**Bathroom vanity for family bathrooms**

Families refitting a small bathroom need one piece of furniture that gives them a washbasin, hides the pipes and stores what is used there: tall bottles in a cupboard, small things in drawers. They buy it in a home store, and a plumber fits it in half a day, often on a wall of unknown build. The pipes are already in the wall and must not be moved. The look is white and classic, with framed fronts.

It is used many times a day, splashed, wiped with wet cloths, and meets puddles on the floor. People lean on it, and children hang on open drawers.

We plan 10,000 a year. It is a lower-middle-priced product, so cost matters much. We are a panel furniture factory with saws, routers, boring machines, a veneer press, edge banders and a spray line. We buy from stone and ceramic works, glassworks, moulders, foundries, metalworkers and the fittings trade.

| Need | Target or limit |
|---|---|
| Width | at most 900 mm |
| Depth from the wall, with handles | at most 540 mm |
| Height of the basin's deck | 720 to 880 mm |
| Mass | at most 52 kg |
| Bowl | at least 480 x 250 mm, 120 mm deep |
| Tap | 35 mm hole, 30 mm free radius beneath |
| Waste | 1 1/4 inch, in a 45 mm hole |
| Pipes in the wall | 300 to 530 mm up, within 100 mm of the bowl's centreline |
| Overflow, plug in | 10 l/min |
| Drawer room | at least 15 l in all; drawers open 250 mm |
| Doors | open at least 90 degrees |
| Gaps between fronts | at most 4 mm |
| Loads | 60 kg on the front rim, 20 kg on the cupboard floor, 10 kg a drawer |
| Stability | stays up with a 25 kg child on an open drawer |
| Puddles | 2 mm deep |

---

## What the loads and the pipes decide

Three requirements shape the cabinet: a 600 N lean on the front rim, a child hanging on an open drawer, and pipes that come out of the wall up to 100 mm either side of the bowl's centre.

| Choice | Taken | Alternative, and why it loses |
|---|---|---|
| Support | stands on the floor, screwed to the wall | Wall-hung: 600 N at 470 mm from the wall is 282 Nm. With hangers 500 mm above the lower bearing edge, they pull 564 N from a wall nobody knows, besides carrying all the weight. |
| Storage | cupboard under the bowl, drawers in a column at the right | Two equal halves: the divider lands on the waste. Full-width drawers: the upper two must be cut out round the trap and pipes. |
| Top | one-piece ceramic with bowl | Board worktop with an inset bowl: a cut board edge under a wet joint. |
| Back | open between two rails | Full back: the plumber must cut holes for pipes. |

## Three equal columns

The carcass is 768 wide, 445 deep and 772 high. Three fronts of 254 with two gaps of 3 fill its width. The divider's left face is then 121 mm right of centre, outside the 100 mm pipe zone. The rear opening runs from 212 to 592 mm above the floor.

The drawer bay is 233 wide. Less two slides and two 15 mm sides, each drawer is 177 x 390 inside, with 96 mm above its bottom: 6.6 l, or 20 l for three.

The bowl hangs into the carcass, so the divider stops at 650 mm, about 14 mm under the ceramic. A notch in its front corner takes the front rail. A fixed apron, 143 high, hides the bowl.

## The top and its overflow

The ceramic top is 800 x 470. Its bowl opens 537 x 280, is 135 deep, and has one curved floor that falls 1 degree towards the back. A 10 mm lip at the rear keeps splashes off the wall joint.

The overflow's centre lies 31 mm below the deck. Its trim has a 27.5 mm bore, and three spokes leave about 500 mm². With water at the deck, 0.6 x √(2 x 9.81 x 0.031) x 500 mm² gives 0.23 l/s, or 14 l/min. The cast channel behind is 40 x 12.

Fired holes scatter, so the trim holds by a soft O-ring. In the 36 mm hole the 3.5 mm cord is squeezed into 2.8 mm, or 20%. A hole 0.7 over or under size still gives 10 to 30%.

## Keeping it upright

An open drawer's knob stands about 0.34 m ahead of the front glides. A 250 N child there turns the cabinet with 85 Nm. Two 5 x 70 screws through the upper rear rail, 617 mm up, share 85 / 0.617 = 138 N. Both sit in the door bay, because the drawers block the right-hand end.

## Boards and joints

Most boards are 15 mm MDF. Making them all 18 mm would bring the mass to about 51.6 kg, which leaves 0.4 kg to the limit. MDF also takes the fronts' routed grooves and rounded edges cleanly under paint. Chipboard is cheaper, but its core would show there.

The boards join with cams and dowels: 30 cam sets and 34 dowels. Dowels line up the boards and carry shear; cams clamp without waiting for glue. The plinth, front rail and upper rear rail are 18 mm, so that, flush with the sides, their bolts still stand 10.5 mm from the sides' edges. The lower rear rail gets the same distance by sitting 3 mm in from the back.

Nylon glides lift every board 3 mm off the floor. PVC band 1 mm thick covers edges that face the room or the floor, except on the fronts and apron, whose edges are painted.

## Doors and drawers

Each door has two 35 mm cup hinges that open 105 degrees, close themselves and adjust. The left door covers the side's edge. The right door shares the divider's edge with the drawers, so it takes half-overlay hinges.

Each drawer runs on a pair of 400 mm ball slides, rated 45 kg and opening 280 mm. A loaded drawer weighs about 12 kg, and a 25 kg child on it makes 37 kg. Slides 10 mm thick, rated 20 kg, would fall 17 kg short; these are 12.7 mm thick and cost each box 5 mm of width. Its 4 mm bottom sits 5.5 mm deep in grooves on all four sides.

## Materials and processes

| Piece | Material | Process | What it asks |
|---|---|---|---|
| Sides, bottom, rails, plinth | MDF, white paint | sawn, painted, banded, bored | plain rectangles; 12 mm blind holes leave 3 mm or more |
| Divider | same | also routed | 10 mm relief in the notch's corner |
| Doors, drawer fronts, apron | MDF, white paint | routed, painted, bored | rounded grooves (not in the apron), 1.5 mm front edges |
| Drawer sides, backs, bottoms | MDF, white paint | sawn; sides and backs also grooved, banded and bored | grooves 6 deep in 15 |
| Knobs, 50,000 a year | zinc, nickel-plated | die cast, drilled, tapped, tumbled | parting at the rim, slides round the stem |
| Overflow trim | ABS, chrome-plated | injection moulded | straight draw; a 0.2 mm bead that strips off |

We buy the top, hinges, slides, cams, dowels, screws, plugs, glides, O-ring and edge band.

## Order of assembly

1. Drive bolts, dowels and glides into the flat boards, and screw on the slide rails.
2. Stand the divider on the bottom. Add the front rail, both rear rails, the left side, the plinth and the right side. With the carcass face down, lock the cams; turn it on its back for the four in the upper rear rail.
3. Push on the apron and screw it from behind.
4. Hang the doors. Join each drawer's sides to its back, slide the bottom in from the front, close the drawer with its front, and run it in.
5. On site, screw the cabinet to the wall, bed the top in silicone, and push in the overflow trim.

## Check against the brief

| Target | Verdict |
|---|---|
| Width | met: 800 mm |
| Depth with handles | met: 445 + 18 + 22 = 485 mm |
| Deck height | met: 790 mm; the rear lip reaches 800 |
| Mass | met: 38 l of MDF at 0.75 kg/l, a 15 kg top and 3.6 kg of fittings make about 47 kg |
| Bowl | met: 537 x 280, 135 deep |
| Tap, waste | met: 35 and 45 mm holes; 30 mm free under the deck |
| Pipes | met: opening 212 to 592 mm up, 121 mm to the near side |
| Overflow | 14 l/min worked out; to be tested |
| Drawer room and opening | met: 20 l, 280 mm |
| Doors | met: 105 degrees, with the drawers shut |
| Gaps | 3 mm nominal, which leaves 1 mm for tolerances. The drawer fronts don't adjust, so their tolerance sum must be worked out. |
| 60 kg on the rim | to be tested. Apron at mid-span: 600 x 738 / 4 over 61,300 mm³ is 1.8 MPa. One glide taking it all plus a quarter of the empty cabinet's weight presses the board with 5.7 MPa. |
| 20 kg on the floor | 3.7 MPa at mid-span, with the drawers' share and without the plinth's help; long-term sag to be tested |
| 10 kg a drawer | slides have margin; whole drawer to be tested |
| Child on a drawer | 138 N on the wall screws, and 37 kg on slides rated 45 kg; to be tested in common walls, with the drawer loaded |
| Puddles | met: boards stand 3 mm up |
| Daily use, splashes | not shown: life of hinges, slides and paint to be tested |

Cost is not yet worked out, nor has the half-day fitting been timed.

## Trade-offs, three still open

- **Wet board:** MDF swells, and bores cut through the paint. This is open: before release we must choose a moisture-resistant grade or seal the bores. Soak tests must cover the bored areas.
- **Door in the way:** the right door, wide open, blocks the drawers.
- **Part-opening drawers:** 280 of 390 mm. Full-extension slides cost more.
- **Child on a drawer:** 37 kg is within the slides' rating, but that holds for a spread load, and a child hangs at the front. The cabinet should stay up, but the slides may still bend and drop the child. This one I don't accept untested: before release, the slides must pass a test with 25 kg at the front of a loaded, open drawer.
- **Loose top:** nothing locates it. The fitter pushes it to the wall, since fired ceramic varies too much for pins.
- **Drain seat:** its bevel thins the ceramic to an estimated 5 mm at the lip; the supplier must confirm this or thicken it there, and hasn't yet.
- **No door buffers:** the doors close on their hinges alone.

design.py (build123d, millimetres) builds the pieces and their assembly, and ends with product, the parts list, where each made piece names the folder of its shop programs. Its other words: bodies: what moves as one, the first standing still; joins: how the copies of a body hold; joints: a tree, each at 0 in the pose drawn; holds_by: the pair that keeps a setting, or hand, or load; stops: copies that meet at the end of a range; order: each copy with the way it comes from, and how far; show: about six seconds of the product at work; carries: the load of its use; yearly: how many are made in a year; spec: the ratings, loads, sizes and flows of such a product.

FILE: design.py
"""Floor-standing bathroom vanity: a ceramic top on a cabinet with two doors and three drawers."""
from collections import defaultdict, namedtuple
from math import cos, radians, tan

from build123d import *


# Carcass: x = 0 is its middle, y = 0 its front edge
T = 15
BAND_T = 1  # PVC edge band, within the boards' sizes
RAIL_T = 18  # flush rails are thicker, so that their cam bolts stand 10.5 from the sides' edges
WIDTH, DEPTH, HEIGHT = 768, 445, 772
INNER = WIDTH - 2 * T
GLIDE_D, GLIDE_H, GLIDE_PEG, GLIDE_PEG_L, GLIDE_INSET = 14, 3, 6, 15, 20  # keep the boards off a wet floor
SIDE_H, SIDE_Z = HEIGHT - GLIDE_H, (HEIGHT + GLIDE_H) / 2
PLINTH_H = 92
FLOOR = PLINTH_H + T
FRONT_RAIL_Z = 592
FRONT_RAIL_H = 80
LOWER_RAIL_H = 105
UPPER_RAIL_H = 180
WALL_SCREWS_X, WALL_SCREWS_Z, WALL_HOLE = (-280, 80), 617, 5.5  # screwed to the wall against tipping; both are reached through the doors
PLUG_D, PLUG_L = 8, 40  # standard wall plug
DIVIDER_TOP, NOTCH_RELIEF, NOTCH_PLAY = 650, 10, 1  # cut low under the bowl and notched for the front rail
DIVIDER_L, DIVIDER_H = DEPTH - RAIL_T, DIVIDER_TOP - FLOOR
NOTCH_H = DIVIDER_TOP - FRONT_RAIL_Z + NOTCH_PLAY

GAP = 3
FRONT_Z, FRONT_W, DOOR_H = 95, 254, 531
COLUMN = FRONT_W + GAP
DRAWERS = 3
DRAWER_PITCH = (DOOR_H + GAP) / DRAWERS
DRAWER_H = DRAWER_PITCH - GAP
APRON_T, APRON_H = T + GAP, HEIGHT - FRONT_Z - DOOR_H - GAP
APRON_SCREWS_X, APRON_SCREWS_Z = (-280, 0, 280), 650  # from behind, through the front rail
CORNER_R, EDGE_R = 2, 1.5
COVE_INSET, COVE_R, COVE_DEEP = 55, 8, 2
DOOR_KNOB_IN = 26
DOOR_OPEN = 96
DIVIDER_X = COLUMN / 2

# Drawer boxes, on ball slides 45 x 400
SLIDE_L, SLIDE_STROKE, SLIDE_T, SLIDE_STEEL, SLIDE_HOLE = 400, 280, 12.7, 1.2, 4.3
SLIDE_ROOM = SLIDE_T + 0.4  # a slide takes 12.7 to 13.2; with the boards' coats it gets the middle of that
SLIDE_Y, SLIDE_BOSS = 16, 2.5  # set back, so that its screws in the divider miss those of the hinges
OUTER_RAIL_H, INNER_RAIL_H, SLIDE_BALL, SLIDE_TRACK = 45, 36.6, 4, 5.8
OUTER_RAIL_HOLES, INNER_RAIL_HOLES = (37, 197, 357), (35, 200, 365)
BAY_LEFT, BAY_RIGHT = DIVIDER_X + T / 2, INNER / 2
BOX_X, BOX_INNER = (BAY_LEFT + BAY_RIGHT) / 2, BAY_RIGHT - BAY_LEFT - 2 * (SLIDE_ROOM + T)
BOX_L, BOX_H, BOX_Z, BACK_INSET = 420, 110, 173, 15
BOX_DEEP = BOX_L - BACK_INSET - T
BASE_T, BASE_Z = 4, 128
GROOVE_W, GROOVE_DEEP, BASE_GRIP = 4.5, 6, 5.5
BASE_L, BASE_W = BOX_DEEP + 2 * BASE_GRIP, BOX_INNER + 2 * BASE_GRIP

# Cam connectors 15 x 34, dowels 6 x 30 and countersunk chipboard screws
BORE_DEEP = 12
CAM_D, CAM_H, CAM_REACH, CAM_LOCK = 15, 11.5, 34, 90
BOLT_PILOT, BOLT_HOLE, BOLT_HOLE_DEEP, BOLT_THREAD, BOLT_THREAD_L = 5, 8, 30, 6.2, 11
DOWEL_D, DOWEL_L, DOWEL_IN_FACE = 6, 30, 10
SYSTEM, JOINT_INSET = 32, 50
Screw = namedtuple("Screw", "d length head pilot")
SCREWS = {"Cup screw": Screw(3.5, 13, 7, 2.5), "Plate screw": Screw(3.5, 13, 7, 2.5), "Slide screw": Screw(4, 14, 8, 2.8),
          "Apron screw": Screw(4, 30, 8, 2.8), "Wall screw": Screw(5, 70, 10, 3.8)}
CLEAR_HOLE = 4.5

# Cup hinges, 35 mm standard: cup screws 48 apart, plate screws 32 apart and 37 behind the edge
HINGE_INSET, HINGE_OPENS = 95, 105
CUP_D, CUP_H, CUP_FLOOR, CUP_BORE_DEEP, CUP_RIM, CUP_FLANGE, CUP_WING = 35, 12.2, 11.7, 12.5, 3, 1.2, 2.5
CUP_SCREWS, CUP_SCREW_BACK, PLATE_SCREW_X, PLATE_T, HINGE_HOLE = 48, 6, 37 + GAP, 2, 4.2
CUP_Z = CUP_RIM + CUP_D / 2 - T
PIN_X, PIN_Z = -9.5, -8.5
CRANK = (T + GAP) / 2  # the half overlay hinges on the divider

# Die-cast knob, on an M4 screw
KNOB_D, KNOB_H, KNOB_RIM_Z, KNOB_FACE_D, KNOB_NECK_D, KNOB_NECK_Z = 23, 22, 18, 15, 7, 6
KNOB_FOOT_D = 14
KNOB_HEAD = [(KNOB_FACE_D / 2, KNOB_H - 0.7, 42), (KNOB_FACE_D / 2 + 0.6, KNOB_H - 1.3, 0), (KNOB_D / 2, KNOB_RIM_Z, 4)]  # r, z, radius of the arc to there
KNOB_STEM = [(KNOB_D / 2 - 0.8, KNOB_RIM_Z - 1.2, 1.5), (KNOB_NECK_D / 2, KNOB_NECK_Z, -15), (KNOB_FOOT_D / 2, 1.5, -4.7), (KNOB_FOOT_D / 2, 0, 0)]
KNOB_THREAD, KNOB_THREAD_L, KNOB_TAP_DRILL, KNOB_DRILL_L = 4, 11.5, 3.3, 13.5
KNOB_CORE_D, KNOB_CORE_TIP, KNOB_CORE_L = 3.2, 2.5, 19  # cored on into the head
KNOB_SCREW_L, KNOB_SCREW_HEAD = 25, 9

# Slip-cast ceramic top, bought as a unit: y = 0 is its back edge, z = 0 its deck
TOP_W, TOP_D, TOP_T, TOP_EDGE_R = 800, 470, 18, 6
LIP_W, LIP_H = 16, 10
BOWL_FRONT, BOWL_BACK, BOWL_R, BOWL_LEAN, BOWL_FILLET = -400, -120, 335, 8, 15
BOWL_DEEP, BOWL_FALL, WALL, RIM_W = 135, 1, 12, 25
TAP_Y, TAP_D = -58, 35  # EN 31 hole for a single-hole mixer, with a free radius of 30 under the deck
DRAIN_Y, DRAIN_D, DRAIN_SEAT, DRAIN_BOSS, DRAIN_Z = -195, 45, 63, 80, -178  # for a 1 1/4 inch waste
DUCT_W, DUCT_GAP, DUCT_WALL = 40, 12, 9  # cast-in overflow channel
OVERFLOW_DROP = 31
OVERFLOW_D, OVERFLOW_MOUTH, OVERFLOW_LEAD = 36, 38, 30  # the mouth leads the trim's O-ring in

# Overflow trim: a push fit on a soft O-ring, which takes up the scatter of the fired hole and grips in any wall
TRIM_D, TRIM_H, TRIM_BORE, TRIM_RING_D, SPOKES, SPOKE_W = 43, 2.5, 27.5, 33, 3, 2.2
SEAL_BORE, SEAL_CORD, SEAL_SQUEEZE, SEAL_Z = 30, 3.5, 0.2, -5
SPIGOT_D, SPIGOT_L, SPIGOT_BEAD = OVERFLOW_D - 2 * SEAL_CORD * (1 - SEAL_SQUEEZE), 10, 0.2
RIBS, RIB_W, RIB_PLAY = 12, 1.1, 0.6  # they push the O-ring in, past the hole's mouth

X, Y, Z = Vector(1, 0, 0), Vector(0, 1, 0), Vector(0, 0, 1)
BELOW, ABOVE = (Align.CENTER, Align.CENTER, Align.MAX), (Align.CENTER, Align.CENTER, Align.MIN)


def frame(origin, x_dir, z_dir):
    return Plane(origin, x_dir, z_dir).location


# Each board lies flat, its origin in the middle of its main bored face; doors are shut, the drawer is the lowest
Board = namedtuple("Board", "length width thick place")
BOX_Y, DRAWER_Z, DOOR_Z, APRON_Z = BOX_L / 2 - GAP, FRONT_Z + DRAWER_H / 2, FRONT_Z + DOOR_H / 2, HEIGHT - APRON_H / 2
BOARDS = {
    "Left side": Board(SIDE_H, DEPTH, T, frame((-INNER / 2, DEPTH / 2, SIDE_Z), Z, X)),
    "Right side": Board(SIDE_H, DEPTH, T, frame((INNER / 2, DEPTH / 2, SIDE_Z), Z, -X)),
    "Bottom": Board(INNER, DEPTH, T, frame((0, DEPTH / 2, PLINTH_H), X, -Z)),
    "Divider": Board(DIVIDER_H, DIVIDER_L, T, frame((BAY_LEFT, DIVIDER_L / 2, FLOOR + DIVIDER_H / 2), Z, X)),
    "Plinth": Board(INNER, PLINTH_H - GLIDE_H, RAIL_T, frame((0, RAIL_T, (PLINTH_H + GLIDE_H) / 2), -X, Y)),
    "Front rail": Board(INNER, FRONT_RAIL_H, RAIL_T, frame((0, RAIL_T, FRONT_RAIL_Z + FRONT_RAIL_H / 2), -X, Y)),
    "Lower rear rail": Board(INNER, LOWER_RAIL_H, T, frame((0, DIVIDER_L + T, FLOOR + LOWER_RAIL_H / 2), -X, Y)),
    "Upper rear rail": Board(INNER, UPPER_RAIL_H, RAIL_T, frame((0, DIVIDER_L, HEIGHT - UPPER_RAIL_H / 2), X, -Y)),
    "Apron": Board(WIDTH, APRON_H, APRON_T, frame((0, 0, APRON_Z), -X, Y)),
    "Left door": Board(DOOR_H, FRONT_W, T, frame((-COLUMN, -GAP, DOOR_Z), Z, Y)),
    "Right door": Board(DOOR_H, FRONT_W, T, frame((0, -GAP, DOOR_Z), Z, Y)),
    "Drawer front": Board(FRONT_W, DRAWER_H, T, frame((COLUMN, -GAP, DRAWER_Z), -X, Y)),
    "Drawer left side": Board(BOX_L, BOX_H, T, frame((BOX_X - BOX_INNER / 2, BOX_Y, BOX_Z), Y, X)),
    "Drawer right side": Board(BOX_L, BOX_H, T, frame((BOX_X + BOX_INNER / 2, BOX_Y, BOX_Z), -Y, -X)),
    "Drawer back": Board(BOX_INNER, BOX_H, T, frame((BOX_X, BOX_DEEP - GAP, BOX_Z), X, -Y)),
    "Drawer bottom": Board(BASE_L, BASE_W, BASE_T, frame((BOX_X, BOX_DEEP / 2 - GAP, BASE_Z + BASE_T), Y, Z)),
}
GROOVE_Z = BASE_Z + GROOVE_W / 2
GROOVES = {  # for the drawer's bottom: middle and length
    "Drawer front": ((COLUMN - BOX_X, GROOVE_Z - DRAWER_Z), BASE_W + 2 * GROOVE_W),
    **{name: ((0, GROOVE_Z - BOX_Z), BOARDS[name].length + 2 * GROOVE_W) for name in ("Drawer left side", "Drawer right side", "Drawer back")},
}
NOTCH = (DIVIDER_H / 2 - NOTCH_H, DIVIDER_L / 2 - RAIL_T)
TOP_PLACE = Pos(0, DEPTH, HEIGHT + TOP_T)
OVERFLOW = Pos(0, BOWL_BACK, 0) * Rot(90 - BOWL_LEAN, 0, 0) * Pos(0, -OVERFLOW_DROP, 0)
LEFT_PIN = Vector(-INNER / 2 + PIN_Z, PIN_X - GAP, DOOR_Z)
RIGHT_PIN = Vector(DIVIDER_X - T / 2 - PIN_Z - CRANK, PIN_X - GAP, DOOR_Z)
SWING = Pos(LEFT_PIN) * Rot(0, 0, -DOOR_OPEN) * Pos(-LEFT_PIN)

# The boring pattern of each board, and the fittings that sit in it
Bore = namedtuple("Bore", "use place d depth sink")
Band = namedtuple("Band", "piece board place length width")
Fitting = namedtuple("Fitting", "name piece place board mate")
BORES, BANDS, FITTINGS = defaultdict(list), [], []


def moves(board):
    """What takes a board to each of its copies."""
    if board.startswith("Drawer"):
        return [Pos(0, 0, n * DRAWER_PITCH) for n in range(DRAWERS)]
    return [SWING if board == "Left door" else Pos()]


def bore(board, use, place, d, depth=BORE_DEEP, sink=0):
    BORES[board].append(Bore(use, BOARDS[board].place.inverse() * place, d, depth, sink))


def fit(piece, place, board, mate=None):
    for n, move in enumerate(moves(board), 1):
        number = sum(f.piece == piece for f in FITTINGS) + 1
        FITTINGS.append(Fitting(f"{piece}-{number}", piece, move * place, f"{board}-{n}", mate and f"{mate}-{n}"))


def screw(piece, board, place, plate):
    """A chipboard screw, its head flush in the countersink of the plate that it holds."""
    size = SCREWS[piece]
    bore(board, "screw pilots", place, size.pilot, round(size.length - plate + 1))
    fit(piece, place * Pos(0, 0, plate), board)


def band(piece, board, side, short=0):
    """A strip on the board's edge on that side; it stops so much short of the edge's far end or, if negative, of its near end."""
    length, width, thick, place = BOARDS[board]
    row, run, reach = (Y, width, length / 2) if side.X else (X, length, width / 2)
    seat = frame(side * reach - row * short / 2 - Z * thick / 2, row, side)
    BANDS.append(Band(piece, board, seat, run - abs(short), thick))
    fit(piece, place * seat, board)


def joint(board, side, mate, cams, dowels, notch=0):
    """The board's edge on that side butts on the mate's face; cams and dowels lie along the edge, from its middle."""
    length, width, _, place = BOARDS[board]
    row, reach = (Y, length / 2) if side.X else (X, width / 2)
    seats = lambda spots: [place * frame(side * (reach - notch) + row * s - Z * T / 2, Z, -side) for s in spots]
    for seat in seats(cams):
        cam = seat * frame((T / 2, 0, CAM_REACH), -Z, X)
        bore(mate, "bolt pilots", seat, BOLT_PILOT)
        bore(board, "bolt holes", seat * Rot(180, 0, 0), BOLT_HOLE, BOLT_HOLE_DEEP)
        bore(board, "cam holes", cam, CAM_D)
        fit("Cam bolt", seat, mate, board)
        fit("Cam", cam * Rot(0, 0, -CAM_LOCK), board, mate)
    for seat in seats(dowels):
        bore(mate, "dowel holes", seat, DOWEL_D, DOWEL_IN_FACE + 1)
        bore(board, "dowel holes", seat * Rot(180, 0, 0), DOWEL_D, DOWEL_L - DOWEL_IN_FACE + 1)
        fit("Dowel", seat, mate, board)


def pair(apart):
    return (-apart / 2, apart / 2)


def long_joint(board, side, mate, span):
    joint(board, side, mate, pair(span - 2 * JOINT_INSET), pair(span - 2 * (JOINT_INSET + SYSTEM)))


# Joints of the carcass and the drawer boxes
for end, side in ((X, "Left side"), (-X, "Right side")):
    long_joint("Bottom", -end, side, DEPTH)
    joint("Upper rear rail", -end, side, pair(3 * SYSTEM), [0])
    for rail in ("Plinth", "Front rail", "Lower rear rail"):
        joint(rail, end, side, [SYSTEM / 2], [-SYSTEM / 2])
    joint(side, Y * end.X, "Apron", [], [APRON_Z - SIDE_Z + s for s in pair(2 * SYSTEM)])
    for y in pair(DEPTH - 2 * GLIDE_INSET):
        seat = BOARDS[side].place * frame((-SIDE_H / 2, y, -T / 2), Y, -X)
        bore(side, "glide holes", seat, GLIDE_PEG, GLIDE_PEG_L + 1)
        fit("Glide", seat, side)
    drawer_side = f"Drawer {side.lower()}"
    joint(drawer_side, -end, "Drawer front", [SYSTEM], [-SYSTEM])
    joint("Drawer back", -end, drawer_side, [SYSTEM], [-SYSTEM])
long_joint("Divider", -X, "Bottom", DIVIDER_L)
joint("Divider", Y, "Front rail", [DIVIDER_H / 2 - SYSTEM], [DIVIDER_H / 2 - 2 * DOWEL_D], notch=RAIL_T)
joint("Divider", -Y, "Lower rear rail", [], [(LOWER_RAIL_H - DIVIDER_H) / 2 + s for s in pair(SYSTEM)])
joint("Divider", -Y, "Upper rear rail", [DIVIDER_H / 2 - SYSTEM], [DIVIDER_H / 2 - 2 * DOWEL_D])
bore("Divider", "notch relief", BOARDS["Divider"].place * Pos(*NOTCH), NOTCH_RELIEF, T)
for x in WALL_SCREWS_X:
    seat = frame((x, DIVIDER_L, WALL_SCREWS_Z), X, -Y)
    bore("Upper rear rail", "wall screws", seat, WALL_HOLE, RAIL_T, SCREWS["Wall screw"].head)
    fit("Wall screw", seat, "Upper rear rail")
    fit("Wall plug", seat * Pos(0, 0, -RAIL_T) * Rot(180, 0, 0), "Upper rear rail")
for x in APRON_SCREWS_X:
    seat = frame((x, 0, APRON_SCREWS_Z), X, Y)
    bore("Front rail", "apron screws", seat * Pos(0, 0, RAIL_T), CLEAR_HOLE, RAIL_T, SCREWS["Apron screw"].head)
    screw("Apron screw", "Apron", seat, RAIL_T)

for side, forward in (("Left side", Y), ("Right side", -Y)):
    band("Side front band", side, forward, -BAND_T)
    band("Side foot band", side, -X)
    band("Drawer side band", f"Drawer {side.lower()}", Y)
for rail in ("Plinth", "Front rail", "Upper rear rail"):
    band("Rail band", rail, -Y)
band("Bottom band", "Bottom", Y)
band("Lower rail band", "Lower rear rail", Y)
band("Divider band", "Divider", Y, NOTCH_H)
band("Drawer back band", "Drawer back", Y)

# Two hinges a door: full overlay on the left side, half overlay on the divider
for door, side, x, inward, kind, crank in (("Left door", "Left side", -INNER / 2, X, "Hinge", 0), ("Right door", "Divider", DIVIDER_X - T / 2, -X, "Cranked hinge", CRANK)):
    for z in pair(DOOR_H - 2 * HINGE_INSET):
        arm = frame((x, -GAP, DOOR_Z + z), Y, inward)
        cup = arm * frame((0, 0, CUP_Z + crank), Z, X)
        bore(door, "hinge cups", cup, CUP_D, CUP_BORE_DEEP)
        fit(f"{kind} arm", arm, side, door)
        fit(f"{kind} cup", cup, door)
        for y in pair(CUP_SCREWS):
            screw("Cup screw", door, cup * Pos(CUP_SCREW_BACK, y), CUP_WING)
        for y in pair(SYSTEM):
            screw("Plate screw", side, arm * Pos(PLATE_SCREW_X, y), PLATE_T)

# A pair of slides a drawer
for side, x, inward, drawer_side in (("Divider", BAY_LEFT, X, "Drawer left side"), ("Right side", BAY_RIGHT, -X, "Drawer right side")):
    slide = frame((x, SLIDE_Y, DRAWER_Z), -Y, inward)
    for move in moves(drawer_side):
        fit("Slide outer rail", move * slide, side)
        for back in OUTER_RAIL_HOLES:
            screw("Slide screw", side, move * slide * Pos(-back, 0), SLIDE_BOSS)
    fit("Slide inner rail", slide, drawer_side)
    for back in INNER_RAIL_HOLES:
        screw("Slide screw", drawer_side, slide * Pos(-back, 0, SLIDE_ROOM) * Rot(180, 0, 0), SLIDE_BOSS)

# Knobs: in the middle of each drawer front, and on the doors level with the top one
KNOBS = {"Left door": ((DOOR_H - DRAWER_H) / 2, FRONT_W / 2 - DOOR_KNOB_IN), "Right door": ((DOOR_H - DRAWER_H) / 2, DOOR_KNOB_IN - FRONT_W / 2), "Drawer front": (0, 0)}
for name, spot in KNOBS.items():
    seat = BOARDS[name].place * Pos(*spot)
    bore(name, "knob screw", seat, CLEAR_HOLE, T, KNOB_SCREW_HEAD)
    fit("Knob", seat * Pos(0, 0, -T) * Rot(180, 0, 0), name)
    fit("Knob screw", seat, name)


def panel(name):
    """A sawn board, less its edge bands, with its groove and its bores."""
    length, width, thick, _ = BOARDS[name]
    with BuildPart() as part:
        Box(length, width, thick, align=BELOW)
        for strip in (b for b in BANDS if b.board == name):
            with Locations(strip.place):
                Box(strip.length, strip.width, BAND_T, align=BELOW, mode=Mode.SUBTRACT)
        if name in GROOVES:
            middle, groove_l = GROOVES[name]
            with BuildSketch(), Locations(middle):
                SlotOverall(groove_l, GROOVE_W)
            extrude(amount=-GROOVE_DEEP, mode=Mode.SUBTRACT)
        for hole in BORES[name]:
            with Locations(hole.place):
                if hole.sink:
                    CounterSinkHole(hole.d / 2, hole.sink / 2, hole.depth, counter_sink_angle=90)
                else:
                    Hole(hole.d / 2, hole.depth)
    return part.part


def front(name):
    """A board with round corners and front edges; those with a knob have a cove round their field."""
    length, width, thick, _ = BOARDS[name]
    with BuildPart() as part:
        with BuildSketch():
            RectangleRounded(length, width, CORNER_R)
        extrude(amount=-thick)
        fillet(part.edges().group_by(Axis.Z)[0], EDGE_R)
        add(panel(name), mode=Mode.INTERSECT)
        if name in KNOBS:
            a, b, z = length / 2 - COVE_INSET, width / 2 - COVE_INSET, COVE_DEEP - COVE_R - thick
            with BuildLine() as path:
                Polyline((0, b, z), (a, b, z), (a, -b, z), (-a, -b, z), (-a, b, z), close=True)
            with BuildSketch(Plane((0, b, z), Y, X)):
                Circle(COVE_R)
            sweep(path=path.wire(), transition=Transition.ROUND, mode=Mode.SUBTRACT)
    return part.part


def make_left_side():
    return panel("Left side")


def make_right_side():
    return panel("Right side")


def make_bottom():
    return panel("Bottom")


def make_divider():
    with BuildPart() as divider:
        add(panel("Divider"))
        with Locations(NOTCH):
            Box(NOTCH_H, RAIL_T, T, align=(Align.MIN, Align.MIN, Align.MAX), mode=Mode.SUBTRACT)
    return divider.part


def make_plinth():
    return panel("Plinth")


def make_front_rail():
    return panel("Front rail")


def make_lower_rear_rail():
    return panel("Lower rear rail")


def make_upper_rear_rail():
    return panel("Upper rear rail")


def make_apron():
    return front("Apron")


def make_left_door():
    return front("Left door")


def make_right_door():
    return front("Right door")


def make_drawer_front():
    return front("Drawer front")


def make_drawer_left_side():
    return panel("Drawer left side")


def make_drawer_right_side():
    return panel("Drawer right side")


def make_drawer_back():
    return panel("Drawer back")


def make_drawer_bottom():
    return panel("Drawer bottom")


def make_band(piece):
    """A length of edge band; the holes in that edge pass through it."""
    strip = next(b for b in BANDS if b.piece == piece)
    with BuildPart() as part:
        Box(strip.length, strip.width, BAND_T, align=BELOW)
        for hole in BORES[strip.board]:
            with Locations(strip.place.inverse() * hole.place):
                Hole(hole.d / 2, BAND_T)
    return part.part


def make_knob_casting():
    """A trumpet stem under a round rim and a low, domed face, cored from the foot."""
    points = [(0, KNOB_H, 0), *KNOB_HEAD, *KNOB_STEM]
    with BuildPart() as knob:
        with BuildSketch(Plane.XZ):
            with BuildLine():
                for start, (r, z, radius) in zip(points, points[1:]):
                    RadiusArc(start[:2], (r, z), radius) if radius else Line(start[:2], (r, z))
                Polyline((KNOB_FOOT_D / 2, 0), (0, 0), (0, KNOB_H))
            make_face()
        revolve(axis=Axis.Z)
        Cone(KNOB_CORE_D / 2, KNOB_CORE_TIP / 2, KNOB_CORE_L, align=ABOVE, mode=Mode.SUBTRACT)
    return knob.part


def make_knob():
    with BuildPart() as knob:
        add(make_knob_casting())
        Hole(KNOB_THREAD / 2, KNOB_THREAD_L)
        Hole(KNOB_TAP_DRILL / 2, KNOB_DRILL_L)
    return knob.part

def make_overflow_trim():
    """A domed flange with a raised ring and three spokes; on its spigot the O-ring lies between ribs and a bead."""
    bore_r, ring, spigot, seat = TRIM_BORE / 2, TRIM_RING_D / 2, SPIGOT_D / 2, SEAL_Z + SEAL_CORD / 2
    land = spigot + SPIGOT_BEAD
    with BuildPart() as trim:
        with BuildSketch(Plane.XZ):
            with BuildLine():
                Polyline((ring, TRIM_H - 0.8), (ring - 0.8, TRIM_H), (bore_r + 0.2, TRIM_H), (bore_r, 0), (bore_r + 0.1, -SPIGOT_L),
                         (spigot - 0.4, -SPIGOT_L), (land, 2 - SPIGOT_L), (spigot, SEAL_Z - 1), (spigot, SEAL_Z + 1), (land + 0.05, seat - 0.1),
                         (land + 0.1, -0.4), (land + 0.5, 0), (TRIM_D / 2, 0), (TRIM_D / 2, 0.8))
                TangentArc((ring, TRIM_H - 0.8), (TRIM_D / 2, 0.8), tangent=(1, 0))
            make_face()
        revolve(axis=Axis.Z)
        with BuildSketch(Plane.XY.rotated((180, 0, 0))), PolarLocations(OVERFLOW_D / 2 - RIB_PLAY, RIBS):
            Rectangle((OVERFLOW_D - TRIM_BORE) / 2 - RIB_PLAY - 0.5, RIB_W, align=(Align.MAX, Align.CENTER))
        extrude(amount=-seat, taper=1)
        for n in range(SPOKES):
            with BuildSketch(Plane.YZ.rotated((0, 0, n * 360 / SPOKES))):
                Polygon((-SPOKE_W / 2, 0), (SPOKE_W / 2, 0), (SPOKE_W / 2 - 0.1, TRIM_H - 1.2), (0, TRIM_H - 0.4), (0.1 - SPOKE_W / 2, TRIM_H - 1.2), align=None)
            extrude(amount=bore_r + 1)
    return trim.part


def make_overflow_seal():
    with BuildPart() as seal:
        Torus((SEAL_BORE + SEAL_CORD) / 2, SEAL_CORD / 2)
    return seal.part


def behind_bowl(off, z):
    """The point at height z that lies so far behind the bowl's back wall."""
    return (BOWL_BACK + z * tan(radians(BOWL_LEAN)) + off / cos(radians(BOWL_LEAN)), z)


def bowl(wall, rim):
    """The bowl grown by wall, up to the height rim: one curve from left to right between two leaning walls."""
    back = [behind_bowl(wall, z) for z in (rim, DRAIN_Z)]
    with BuildPart() as part:
        with BuildSketch(Plane.YZ):
            Polygon(*[(BOWL_FRONT + BOWL_BACK - y, z) for y, z in back], *back[::-1], align=None)
        extrude(amount=TOP_W / 2, both=True)
        with Locations(Location((0, DRAIN_Y, BOWL_R - BOWL_DEEP), (90 - BOWL_FALL, 0, 0))):
            Cylinder(BOWL_R + wall, 2 * TOP_D, rotation=(0, 0, 90), mode=Mode.INTERSECT)
        fillet(part.edges().filter_by(lambda e: e.center().Z < -BOWL_DEEP / 2), BOWL_FILLET + wall)
    return part.part


def duct(near, far, top, width):
    """What lies between two distances from the bowl, down its back and along under it to the drain."""
    line = lambda off: [behind_bowl(off, top), behind_bowl(off, -BOWL_DEEP - off), (DRAIN_Y, -BOWL_DEEP - off)]
    with BuildPart() as part:
        with BuildSketch(Plane.YZ):
            Polygon(*line(near), *line(far)[::-1], align=None)
        extrude(amount=width / 2, both=True)
    return part.part


def make_basin_top():
    with BuildPart() as top:
        with BuildSketch(Plane.YZ) as section:
            Polygon((0, -TOP_T), (0, LIP_H), (-LIP_W, LIP_H), (-LIP_W - LIP_H, 0), (-TOP_D, 0), (-TOP_D, -TOP_T), align=None)
            fillet(section.vertices(), TOP_EDGE_R + 1)
        extrude(amount=TOP_W / 2, both=True)
        fillet(top.edges().filter_by(Axis.X, reverse=True), TOP_EDGE_R)
        with Locations((0, -TOP_D / 2, -WALL)):  # hollow under the deck
            Box(TOP_W - 2 * RIM_W, TOP_D - 2 * RIM_W, TOP_T, align=BELOW, mode=Mode.SUBTRACT)
        add(bowl(WALL, -WALL / 2))
        add(duct(WALL / 4, WALL + DUCT_GAP + DUCT_WALL, -WALL / 2, DUCT_W + 2 * DUCT_WALL))
        with Locations((0, DRAIN_Y, DRAIN_Z)):
            Cylinder(DRAIN_BOSS / 2, -DRAIN_Z - BOWL_DEEP - WALL / 2, align=ABOVE)
        add(bowl(0, LIP_H), mode=Mode.SUBTRACT)
        with Locations((0, TAP_Y, 0)):
            Hole(TAP_D / 2, TOP_T)
        deck = top.faces().filter_by(Plane.XY).sort_by(Axis.Z)[-2]
        fillet([edge for wire in deck.inner_wires() for edge in wire.edges()], TOP_EDGE_R - 1)
        add(duct(WALL, WALL + DUCT_GAP, -WALL, DUCT_W), mode=Mode.SUBTRACT)
        with Locations(OVERFLOW):
            Hole(OVERFLOW_D / 2, WALL + DUCT_GAP / 2)
            Cone(OVERFLOW_D / 2, OVERFLOW_MOUTH / 2, (OVERFLOW_MOUTH - OVERFLOW_D) / 2 / tan(radians(OVERFLOW_LEAD)), align=BELOW, mode=Mode.SUBTRACT)
        with Locations((0, DRAIN_Y, -BOWL_DEEP - 2)):
            CounterSinkHole(DRAIN_D / 2, DRAIN_SEAT / 2, -DRAIN_Z - BOWL_DEEP, counter_sink_angle=120)
    return top.part


def make_hinge_arm(crank=0):
    """Wing plate, arm and link: x runs back from the shut door, z away from the cabinet's side."""
    pin, heel = (PIN_X, PIN_Z + crank), -CUP_FLOOR - PIN_X
    with BuildPart() as arm:
        with BuildSketch(), Locations((PLATE_SCREW_X, 0)):
            SlotOverall(46, 14, rotation=90)
            RectangleRounded(40, 20, 3)
        extrude(amount=PLATE_T)
        with Locations(*[(PLATE_SCREW_X, y, PLATE_T) for y in pair(SYSTEM)]):
            CounterSinkHole(HINGE_HOLE / 2, SCREWS["Plate screw"].head / 2, counter_sink_angle=90)
        with BuildSketch(Plane.XZ):  # arm
            Polygon((4, 6 + crank), (22, PLATE_T), (64, PLATE_T), (64, 14), (44, 18), (4, 18 + crank), align=None)
        extrude(amount=8.5, both=True)
        with BuildSketch(Plane.XZ), Locations(pin):  # link; its heel meets the cup's floor when the door is shut
            Polygon((-2, 0), (-0.4, 0), (-0.8, 12.7), (15, 15.5), (15, 24.5), (2, 23.5), (heel, 19.5), (heel, 12), align=None)
            Circle(2)
        extrude(amount=5, both=True)
        with BuildSketch(Plane.XZ), Locations((9, 12 + crank), (28, 11)):  # rivets
            Circle(2)
        extrude(amount=9.5, both=True)
        with Locations((PLATE_SCREW_X - 6, 0, 10)):  # adjusting screw
            Cylinder(3.5, 10 + crank / 3, align=ABOVE)
        with BuildSketch(Plane.XZ), Locations(pin):
            Circle(1.05)
        extrude(amount=8, both=True, mode=Mode.SUBTRACT)
    return arm.part


def make_cranked_hinge_arm():
    return make_hinge_arm(CRANK)


def make_hinge_cup():
    with BuildPart() as cup:
        Cylinder(CUP_D / 2 + CUP_FLANGE, CUP_FLANGE, align=ABOVE)
        with BuildSketch(), Locations((CUP_SCREW_BACK, 0)):  # embossed wing
            RectangleRounded(18, CUP_SCREWS + 14, 7)
        extrude(amount=CUP_WING)
        with Locations(*[(CUP_SCREW_BACK, y, CUP_WING) for y in pair(CUP_SCREWS)]):
            CounterSinkHole(HINGE_HOLE / 2, SCREWS["Cup screw"].head / 2, CUP_WING, counter_sink_angle=90)
        Cylinder(CUP_D / 2 - 0.2, CUP_H, align=BELOW)
        Hole(CUP_D / 2 - 0.6, CUP_FLOOR)
        with Locations(Location((PIN_Z - CUP_Z, 0, PIN_X), (90, 0, 0))):
            Cylinder(1, 17)
    return cup.part


def slide_rail(height, web, lip, turned, length):
    """A channel with its back at z = web, running to -x; its edges turn in over the balls."""
    with BuildPart() as rail:
        with BuildSketch(Plane.YZ), Locations((0, (web + lip) / 2)):
            RectangleRounded(height, abs(lip - web), SLIDE_STEEL)
            Rectangle(height - 2 * SLIDE_STEEL, abs(lip - web) - 2 * SLIDE_STEEL, mode=Mode.SUBTRACT)
            with Locations((0, (lip - web) / 2)):
                Rectangle(height - 2 * (SLIDE_STEEL + turned), 3 * SLIDE_STEEL, mode=Mode.SUBTRACT)
        extrude(amount=-length)
    return rail.part


def ball_rows(length, play=0, mode=Mode.ADD):
    """The two rows of balls between the rails, as bars, or their tracks."""
    with Locations(*[Location((0, y, SLIDE_TRACK), (0, 90, 0)) for y in pair((OUTER_RAIL_H + INNER_RAIL_H) / 2 - SLIDE_STEEL)]):
        Cylinder(SLIDE_BALL / 2 + play, length, align=BELOW, mode=mode)


def screw_bosses(web, holes):
    """Embossed, countersunk seats for the screws' heads, on a rail's web."""
    head = SCREWS["Slide screw"].head
    with Locations(*[web * Pos(-back, 0, SLIDE_BOSS) for back in holes]):
        Cylinder(head / 2 + SLIDE_STEEL, SLIDE_BOSS, align=BELOW)
        CounterSinkHole(SLIDE_HOLE / 2, head / 2, SLIDE_BOSS, counter_sink_angle=90)


def make_slide_outer_rail():
    with BuildPart() as rail:
        add(slide_rail(OUTER_RAIL_H, 0, SLIDE_T - 0.8, 1.5, SLIDE_L))
        ball_rows(SLIDE_L, mode=Mode.SUBTRACT)
        ball_rows(SLIDE_L / 4)
        with Locations((SLIDE_STEEL / 2 - SLIDE_L, 0, 0)):  # rear stop, which the inner rail meets when the drawer is shut
            Box(SLIDE_STEEL, INNER_RAIL_H, SLIDE_T - 2, align=ABOVE)
        screw_bosses(Pos(), OUTER_RAIL_HOLES)
    return rail.part


def make_slide_inner_rail():
    with BuildPart() as rail:
        add(slide_rail(INNER_RAIL_H, SLIDE_ROOM, 3.2, 0, SLIDE_L - SLIDE_STEEL))
        ball_rows(SLIDE_L, 0.05, Mode.SUBTRACT)
        screw_bosses(Pos(0, 0, SLIDE_ROOM) * Rot(180, 0, 0), INNER_RAIL_HOLES)
    return rail.part


def turned(*outline):
    """A round standard part from its (r, z) outline."""
    with BuildPart() as part:
        with BuildSketch(Plane.XZ):
            Polygon((0, outline[0][1]), *outline, (0, outline[-1][1]), align=None)
        revolve(axis=Axis.Z)
    return part.part


def make_cam_bolt():
    r = BOLT_THREAD / 2
    return turned((2, -BOLT_THREAD_L), (r, 2 - BOLT_THREAD_L), (r, 0), (3.75, 0), (3.75, 1.5), (3, 1.5), (3, 24.9), (2, 25.9), (2, 29.9), (3.4, 30.4), (3.4, 31.6), (2.6, 32.4))


def make_cam():
    with BuildPart() as cam:
        Cylinder(CAM_D / 2, CAM_H, align=BELOW)
        with Locations((1.1, 0, -3)):  # off-centre track that draws the bolt's head in
            Cylinder(5, CAM_H, align=BELOW, mode=Mode.SUBTRACT)
        with BuildSketch(Plane.XZ), Locations((CAM_D / 2, -T / 2)):  # slot for the bolt's neck
            Rectangle(9, 4.6)
        revolve(axis=Axis.Z, revolution_arc=200, mode=Mode.SUBTRACT)
        with Locations((CAM_D / 2, 0, -3.8)):  # mouth
            Box(CAM_D, 7.4, CAM_H, align=BELOW, mode=Mode.SUBTRACT)
        for angle in (0, 90):  # cross slot
            Box(7.5, 1.3, 4.4, rotation=(0, 0, angle), mode=Mode.SUBTRACT)
    return cam.part


def make_dowel():
    r, low, high = DOWEL_D / 2 - 0.025, -DOWEL_IN_FACE, DOWEL_L - DOWEL_IN_FACE
    return turned((r - 0.8, low), (r, low + 0.8), (r, high - 0.8), (r - 0.8, high))


def make_glide():
    r = GLIDE_PEG / 2 + 0.04  # its barbed ribs are 6.5 across before they are knocked in
    return turned((r - 0.6, -GLIDE_PEG_L), (r, 1.5 - GLIDE_PEG_L), (r, 0), (GLIDE_D / 2, 0), (GLIDE_D / 2, GLIDE_H - 1), (GLIDE_D / 2 - 1, GLIDE_H))


def make_wall_plug():
    with BuildPart() as plug:
        add(turned((PLUG_D / 2, 0), (PLUG_D / 2, PLUG_L - 3), (PLUG_D / 2 - 0.8, PLUG_L)))
        Hole(SCREWS["Wall screw"].pilot / 2)
    return plug.part


def make_screw(piece):
    d, length, head, _ = SCREWS[piece]
    with BuildPart() as part:
        add(turned((0.15, -length), (d / 2, 1.2 * d - length), (d / 2, (d - head) / 2), (head / 2, 0)))
        for angle in (0, 90):  # cross recess
            Box(d, 0.9, 2.4, rotation=(0, 0, angle), mode=Mode.SUBTRACT)
    return part.part


def make_knob_screw():
    r = KNOB_THREAD / 2
    with BuildPart() as part:
        add(turned((r - 0.4, -KNOB_SCREW_L), (r, 0.4 - KNOB_SCREW_L), (r, r - KNOB_SCREW_HEAD / 2), (KNOB_SCREW_HEAD / 2, 0)))
        with BuildSketch():
            RegularPolygon(1.25, 6, major_radius=False)
        extrude(amount=-1.8, mode=Mode.SUBTRACT)
    return part.part


def boards(name, shape):
    return [move * BOARDS[name].place * shape for move in moves(name)]


def fitted(piece, shape):
    return [f.place * shape for f in FITTINGS if f.piece == piece]


if __name__ == "__main__":
    assembly = Compound(children=[
        *boards("Left side", make_left_side()),  # Left side
        *boards("Right side", make_right_side()),  # Right side
        *boards("Bottom", make_bottom()),  # Bottom
        *boards("Divider", make_divider()),  # Divider
        *boards("Plinth", make_plinth()),  # Plinth
        *boards("Front rail", make_front_rail()),  # Front rail
        *boards("Lower rear rail", make_lower_rear_rail()),  # Lower rear rail
        *boards("Upper rear rail", make_upper_rear_rail()),  # Upper rear rail
        *boards("Apron", make_apron()),  # Apron
        *boards("Left door", make_left_door()),  # Left door
        *boards("Right door", make_right_door()),  # Right door
        *boards("Drawer front", make_drawer_front()),  # Drawer front
        *boards("Drawer left side", make_drawer_left_side()),  # Drawer left side
        *boards("Drawer right side", make_drawer_right_side()),  # Drawer right side
        *boards("Drawer back", make_drawer_back()),  # Drawer back
        *boards("Drawer bottom", make_drawer_bottom()),  # Drawer bottom
        *fitted("Side front band", make_band("Side front band")),  # Side front band
        *fitted("Side foot band", make_band("Side foot band")),  # Side foot band
        *fitted("Bottom band", make_band("Bottom band")),  # Bottom band
        *fitted("Divider band", make_band("Divider band")),  # Divider band
        *fitted("Rail band", make_band("Rail band")),  # Rail band
        *fitted("Lower rail band", make_band("Lower rail band")),  # Lower rail band
        *fitted("Drawer side band", make_band("Drawer side band")),  # Drawer side band
        *fitted("Drawer back band", make_band("Drawer back band")),  # Drawer back band
        TOP_PLACE * make_basin_top(),  # Basin top-1
        TOP_PLACE * OVERFLOW * make_overflow_trim(),  # Overflow trim-1
        TOP_PLACE * OVERFLOW * Pos(0, 0, SEAL_Z) * make_overflow_seal(),  # Overflow seal-1
        *fitted("Knob", make_knob()),  # Knob
        *fitted("Knob screw", make_knob_screw()),  # Knob screw
        *fitted("Hinge arm", make_hinge_arm()),  # Hinge arm
        *fitted("Hinge cup", make_hinge_cup()),  # Hinge cup
        *fitted("Cranked hinge arm", make_cranked_hinge_arm()),  # Cranked hinge arm
        *fitted("Cranked hinge cup", make_hinge_cup()),  # Cranked hinge cup
        *fitted("Slide outer rail", make_slide_outer_rail()),  # Slide outer rail
        *fitted("Slide inner rail", make_slide_inner_rail()),  # Slide inner rail
        *fitted("Cup screw", make_screw("Cup screw")),  # Cup screw
        *fitted("Plate screw", make_screw("Plate screw")),  # Plate screw
        *fitted("Slide screw", make_screw("Slide screw")),  # Slide screw
        *fitted("Apron screw", make_screw("Apron screw")),  # Apron screw
        *fitted("Wall screw", make_screw("Wall screw")),  # Wall screw
        *fitted("Wall plug", make_wall_plug()),  # Wall plug
        *fitted("Glide", make_glide()),  # Glide
        *fitted("Cam bolt", make_cam_bolt()),  # Cam bolt
        *fitted("Cam", make_cam()),  # Cam
        *fitted("Dowel", make_dowel()),  # Dowel
    ])


def on(copies, *pieces):
    """The fittings of these kinds, or all, that sit in these boards."""
    return [f for f in FITTINGS if f.board in copies and (not pieces or f.piece in pieces)]


def names(fittings):
    return [f.name for f in fittings]


def way(place):
    return [round(v, 6) for v in Plane(place).z_dir]


def put(copies, direction, travel):
    return {"put": copies, "from": list(direction), "travel": travel}


def drive(copies, *pieces):
    """Steps that put fittings in along their own axes, kind by kind."""
    rows = defaultdict(list)
    for piece in pieces:
        for f in on(copies, piece):
            rows[piece, tuple(way(f.place))].append(f.name)
    return [put(row, direction, 80 if piece == "Wall screw" else 40) for (piece, direction), row in rows.items()]


def lock(copies):
    """Each cam drops over its bolt's head and is turned."""
    return [{**put([f.name], way(f.place), 20), "turn": {"at": list(f.place.position), "axis": way(f.place), "angle": CAM_LOCK}} for f in on(copies, "Cam")]


def first(copy):
    """A board lies on the bench and gets its bands and the fittings that are driven in."""
    return [{"put": [copy]}, *drive([copy], *BAND_KINDS, "Cam bolt", "Dowel", "Glide", "Knob", "Knob screw")]


def dressed(copy, direction):
    """A board gets its fittings on the bench, but for the cams and the screws that go in later, and is then pushed home."""
    steps = first(copy)
    if rails := on([copy], "Slide outer rail", "Slide inner rail"):
        screws = on([copy], "Slide screw")
        steps += [put(names(fittings), way(screws[0].place), 40) for fittings in (rails, screws)]
    if cups := on([copy], "Hinge cup", "Cranked hinge cup"):
        arms = [f for f in FITTINGS if f.mate == copy]
        steps += [put(names(cups + arms), way(cups[0].place), 40), *drive([copy], "Cup screw")]
    return [{"group": copy, "steps": steps}, put([f"@{copy}"], direction, 100)]


def drawer(n):
    return [f"{name}-{n}" for name in BOARDS if name.startswith("Drawer")]


def drawer_steps(n):
    steps = [*first(f"Drawer back-{n}"), *dressed(f"Drawer left side-{n}", -X), *dressed(f"Drawer right side-{n}", X),
             put([f"Drawer bottom-{n}"], -Y, BOX_L + 10), *dressed(f"Drawer front-{n}", -Y), *lock(drawer(n))]
    return [{"group": f"drawer {n}", "steps": steps}, put([f"@drawer {n}"], -Y, BOX_L + 30)]


def bought(name, material, finish, grams):
    return {"bought": name, "material": material, "finish": finish, "grams": grams}


NUMBERS = range(1, DRAWERS + 1)
BAND_KINDS = {b.piece: b for b in BANDS}
CARCASS = [f"{name}-1" for name in BOARDS if not name.startswith("Drawer") and name not in KNOBS]
SLIDE = "two-rail ball slide 45 x 400, 12.7 thick, with hold-in detent, opens 280, 45 kg"
HINGE = "concealed cup hinge 35 mm for 15 mm doors, {} overlay, self-closing, 105 deg"

product = {
    "name": "Bathroom vanity with basin top, two doors and three drawers",
    "yearly": 10000,
    "pieces": {
        **{name: {"folder": name.lower().replace(" ", "_"), "material": "MDF", "finish": "white paint"} for name in BOARDS},
        "Knob": {"folder": "knob", "material": "zinc", "finish": "nickel"},
        "Overflow trim": {"folder": "overflow_trim", "material": "ABS", "finish": "chrome"},
        "Overflow seal": {"bought": f"ORING {SEAL_BORE}x{SEAL_CORD}", "material": "rubber EPDM", "finish": "black rubber"},  # 50 Shore A, pushed in soaped
        **{piece: bought(f"PVC edge band {b.width} x {BAND_T} from the roll, {b.length:g} long", "PVC", "white plastic", round(0.0014 * b.length * b.width * BAND_T)) for piece, b in BAND_KINDS.items()},
        "Basin top": bought("ceramic vanity top 800 x 470 with basin, tap hole and overflow", "ceramic", "white ceramic", 15000),
        "Hinge arm": bought(HINGE.format("full"), "mild steel", "nickel-plated steel", 48),
        "Hinge cup": bought(HINGE.format("full"), "mild steel", "nickel-plated steel", 19),
        "Cranked hinge arm": bought(HINGE.format("half"), "mild steel", "nickel-plated steel", 48),
        "Cranked hinge cup": bought(HINGE.format("half"), "mild steel", "nickel-plated steel", 19),
        "Slide outer rail": bought(SLIDE, "zinc steel", "zinc steel", 220),
        "Slide inner rail": bought(SLIDE, "zinc steel", "zinc steel", 185),
        "Cam": bought("cabinet cam fitting 15 x 11.5, board 15, for bolt 34, zinc", "zinc", "zinc", 7),
        "Cam bolt": {**bought("cam connector bolt 34, wood thread, 5 mm hole, for 15 mm cam", "zinc steel", "zinc steel", 8.7),
                     "threads": [{"male": True, "d": BOLT_THREAD, "pitch": -2.2, "from": [0, 0, 0], "to": [0, 0, -BOLT_THREAD_L]}]},
        "Dowel": bought("beech furniture dowel 6 x 30", "beech", "beech", 0.6),  # fluted
        "Glide": bought("knock-in furniture glide 14 x 3, barbed peg for a 6 mm hole", "PA6", "white plastic", 0.8),
        "Wall plug": bought(f"nylon wall plug {PLUG_D} x {PLUG_L}", "PA6", "grey plastic", 1.5),
        "Knob screw": {"bought": f"ISO10642 M{KNOB_THREAD}x{KNOB_SCREW_L}", "finish": "zinc steel"},
        **{name: {"bought": f"WOOD {size.d}x{size.length}"} for name, size in SCREWS.items()},
    },
    "bodies": {
        "carcass": CARCASS,
        **{door.lower(): [f"{door}-1", *names(on([f"{door}-1"]))] for door in ("Left door", "Right door")},
        **{f"drawer {n}": drawer(n) + names(on(drawer(n))) for n in NUMBERS},
    },

    "joins": [
        *[[f.name, copy, "glue"] for f in FITTINGS if f.piece == "Dowel" for copy in (f.board, f.mate)],
        *[["Basin top-1", f"{name}-1", "glue"] for name in ("Left side", "Right side", "Apron", "Upper rear rail")],  # a bead of silicone, drawn without thickness
        *[[f.name, f.board, "press"] for f in FITTINGS if f.piece == "Glide"],
        *[[f.name, f.board, "glue"] for f in FITTINGS if f.piece in BAND_KINDS],
        *[["Overflow seal-1", copy, "press"] for copy in ("Overflow trim-1", "Basin top-1")],
    ],
    "joints": [
        {"name": "left door", "type": "hinge", "on": "carcass", "moves": "left door", "at": list(LEFT_PIN), "axis": [0, 0, -1],
         "range": [-DOOR_OPEN, HINGE_OPENS - DOOR_OPEN], "holds_by": ["Hinge cup-1", "Hinge arm-1"]},
        {"name": "right door", "type": "hinge", "on": "carcass", "moves": "right door", "at": list(RIGHT_PIN), "axis": [0, 0, 1],
         "range": [0, HINGE_OPENS], "holds_by": ["Cranked hinge cup-1", "Cranked hinge arm-1"]},  # wide open, it stands in the drawers' way
        *[{"name": f"drawer {n}", "type": "slide", "on": "carcass", "moves": f"drawer {n}", "at": [BOX_X, SLIDE_Y, DRAWER_Z + (n - 1) * DRAWER_PITCH],
           "axis": [0, -1, 0], "range": [0, SLIDE_STROKE], "holds_by": [f"Slide inner rail-{n}", f"Slide outer rail-{n}"]} for n in NUMBERS],
    ],
    "stops": [
        {"joint": "left door", "at": -DOOR_OPEN, "between": ["Hinge cup-1", "Hinge arm-1"]},
        {"joint": "right door", "at": 0, "between": ["Cranked hinge cup-1", "Cranked hinge arm-1"]},
        *[{"joint": f"drawer {n}", "at": 0, "between": [f"Slide inner rail-{n}", f"Slide outer rail-{n}"]} for n in NUMBERS],
    ],
    "order": [
        *first("Bottom-1"), *dressed("Divider-1", Z), *dressed("Front rail-1", -Y), *dressed("Lower rear rail-1", Y), *dressed("Upper rear rail-1", Y),
        *dressed("Left side-1", -X), *dressed("Plinth-1", X), *dressed("Right side-1", X), *lock(CARCASS),
        *dressed("Apron-1", -Y), *drive(CARCASS, "Apron screw"),
        *dressed("Left door-1", -Y), *dressed("Right door-1", -Y), *drive(CARCASS, "Plate screw"),
        *[step for n in NUMBERS for step in drawer_steps(n)],
        *drive(CARCASS, "Wall plug", "Wall screw"), put(["Basin top-1"], Z, 200),
        {"group": "overflow", "steps": [{"put": ["Overflow trim-1"]}, put(["Overflow seal-1"], way(OVERFLOW * Rot(180, 0, 0)), 20)]},
        put(["@overflow"], way(OVERFLOW), 30),
    ],
    "show": [
        {"move": {"right door": 100}, "seconds": 1.2},
        {"move": {"right door": 0, "left door": -DOOR_OPEN}, "seconds": 1.3},
        {"move": {f"drawer {n}": SLIDE_STROKE / n for n in NUMBERS}, "seconds": 1.5},
        {"move": {f"drawer {n}": 0 for n in NUMBERS}, "seconds": 1.2},
        {"move": {"left door": 0}, "seconds": 1},
    ],
    "carries": [{"on": ["Basin top-1"], "newtons": 600}, {"on": ["Bottom-1"], "newtons": 200}, *[{"on": [f"Drawer bottom-{n}"], "newtons": 100} for n in NUMBERS]],
    "spec": {
        "size": [None, None, 800],
        "flows": [{"of": "water", "bar": 0, "in": list((TOP_PLACE * OVERFLOW * Pos(-TRIM_BORE / 4, 0, -1)).position),
                   "out": list((TOP_PLACE * Pos(0, DRAIN_Y, DRAIN_Z + 3)).position), "bore": 10}],
    },
}
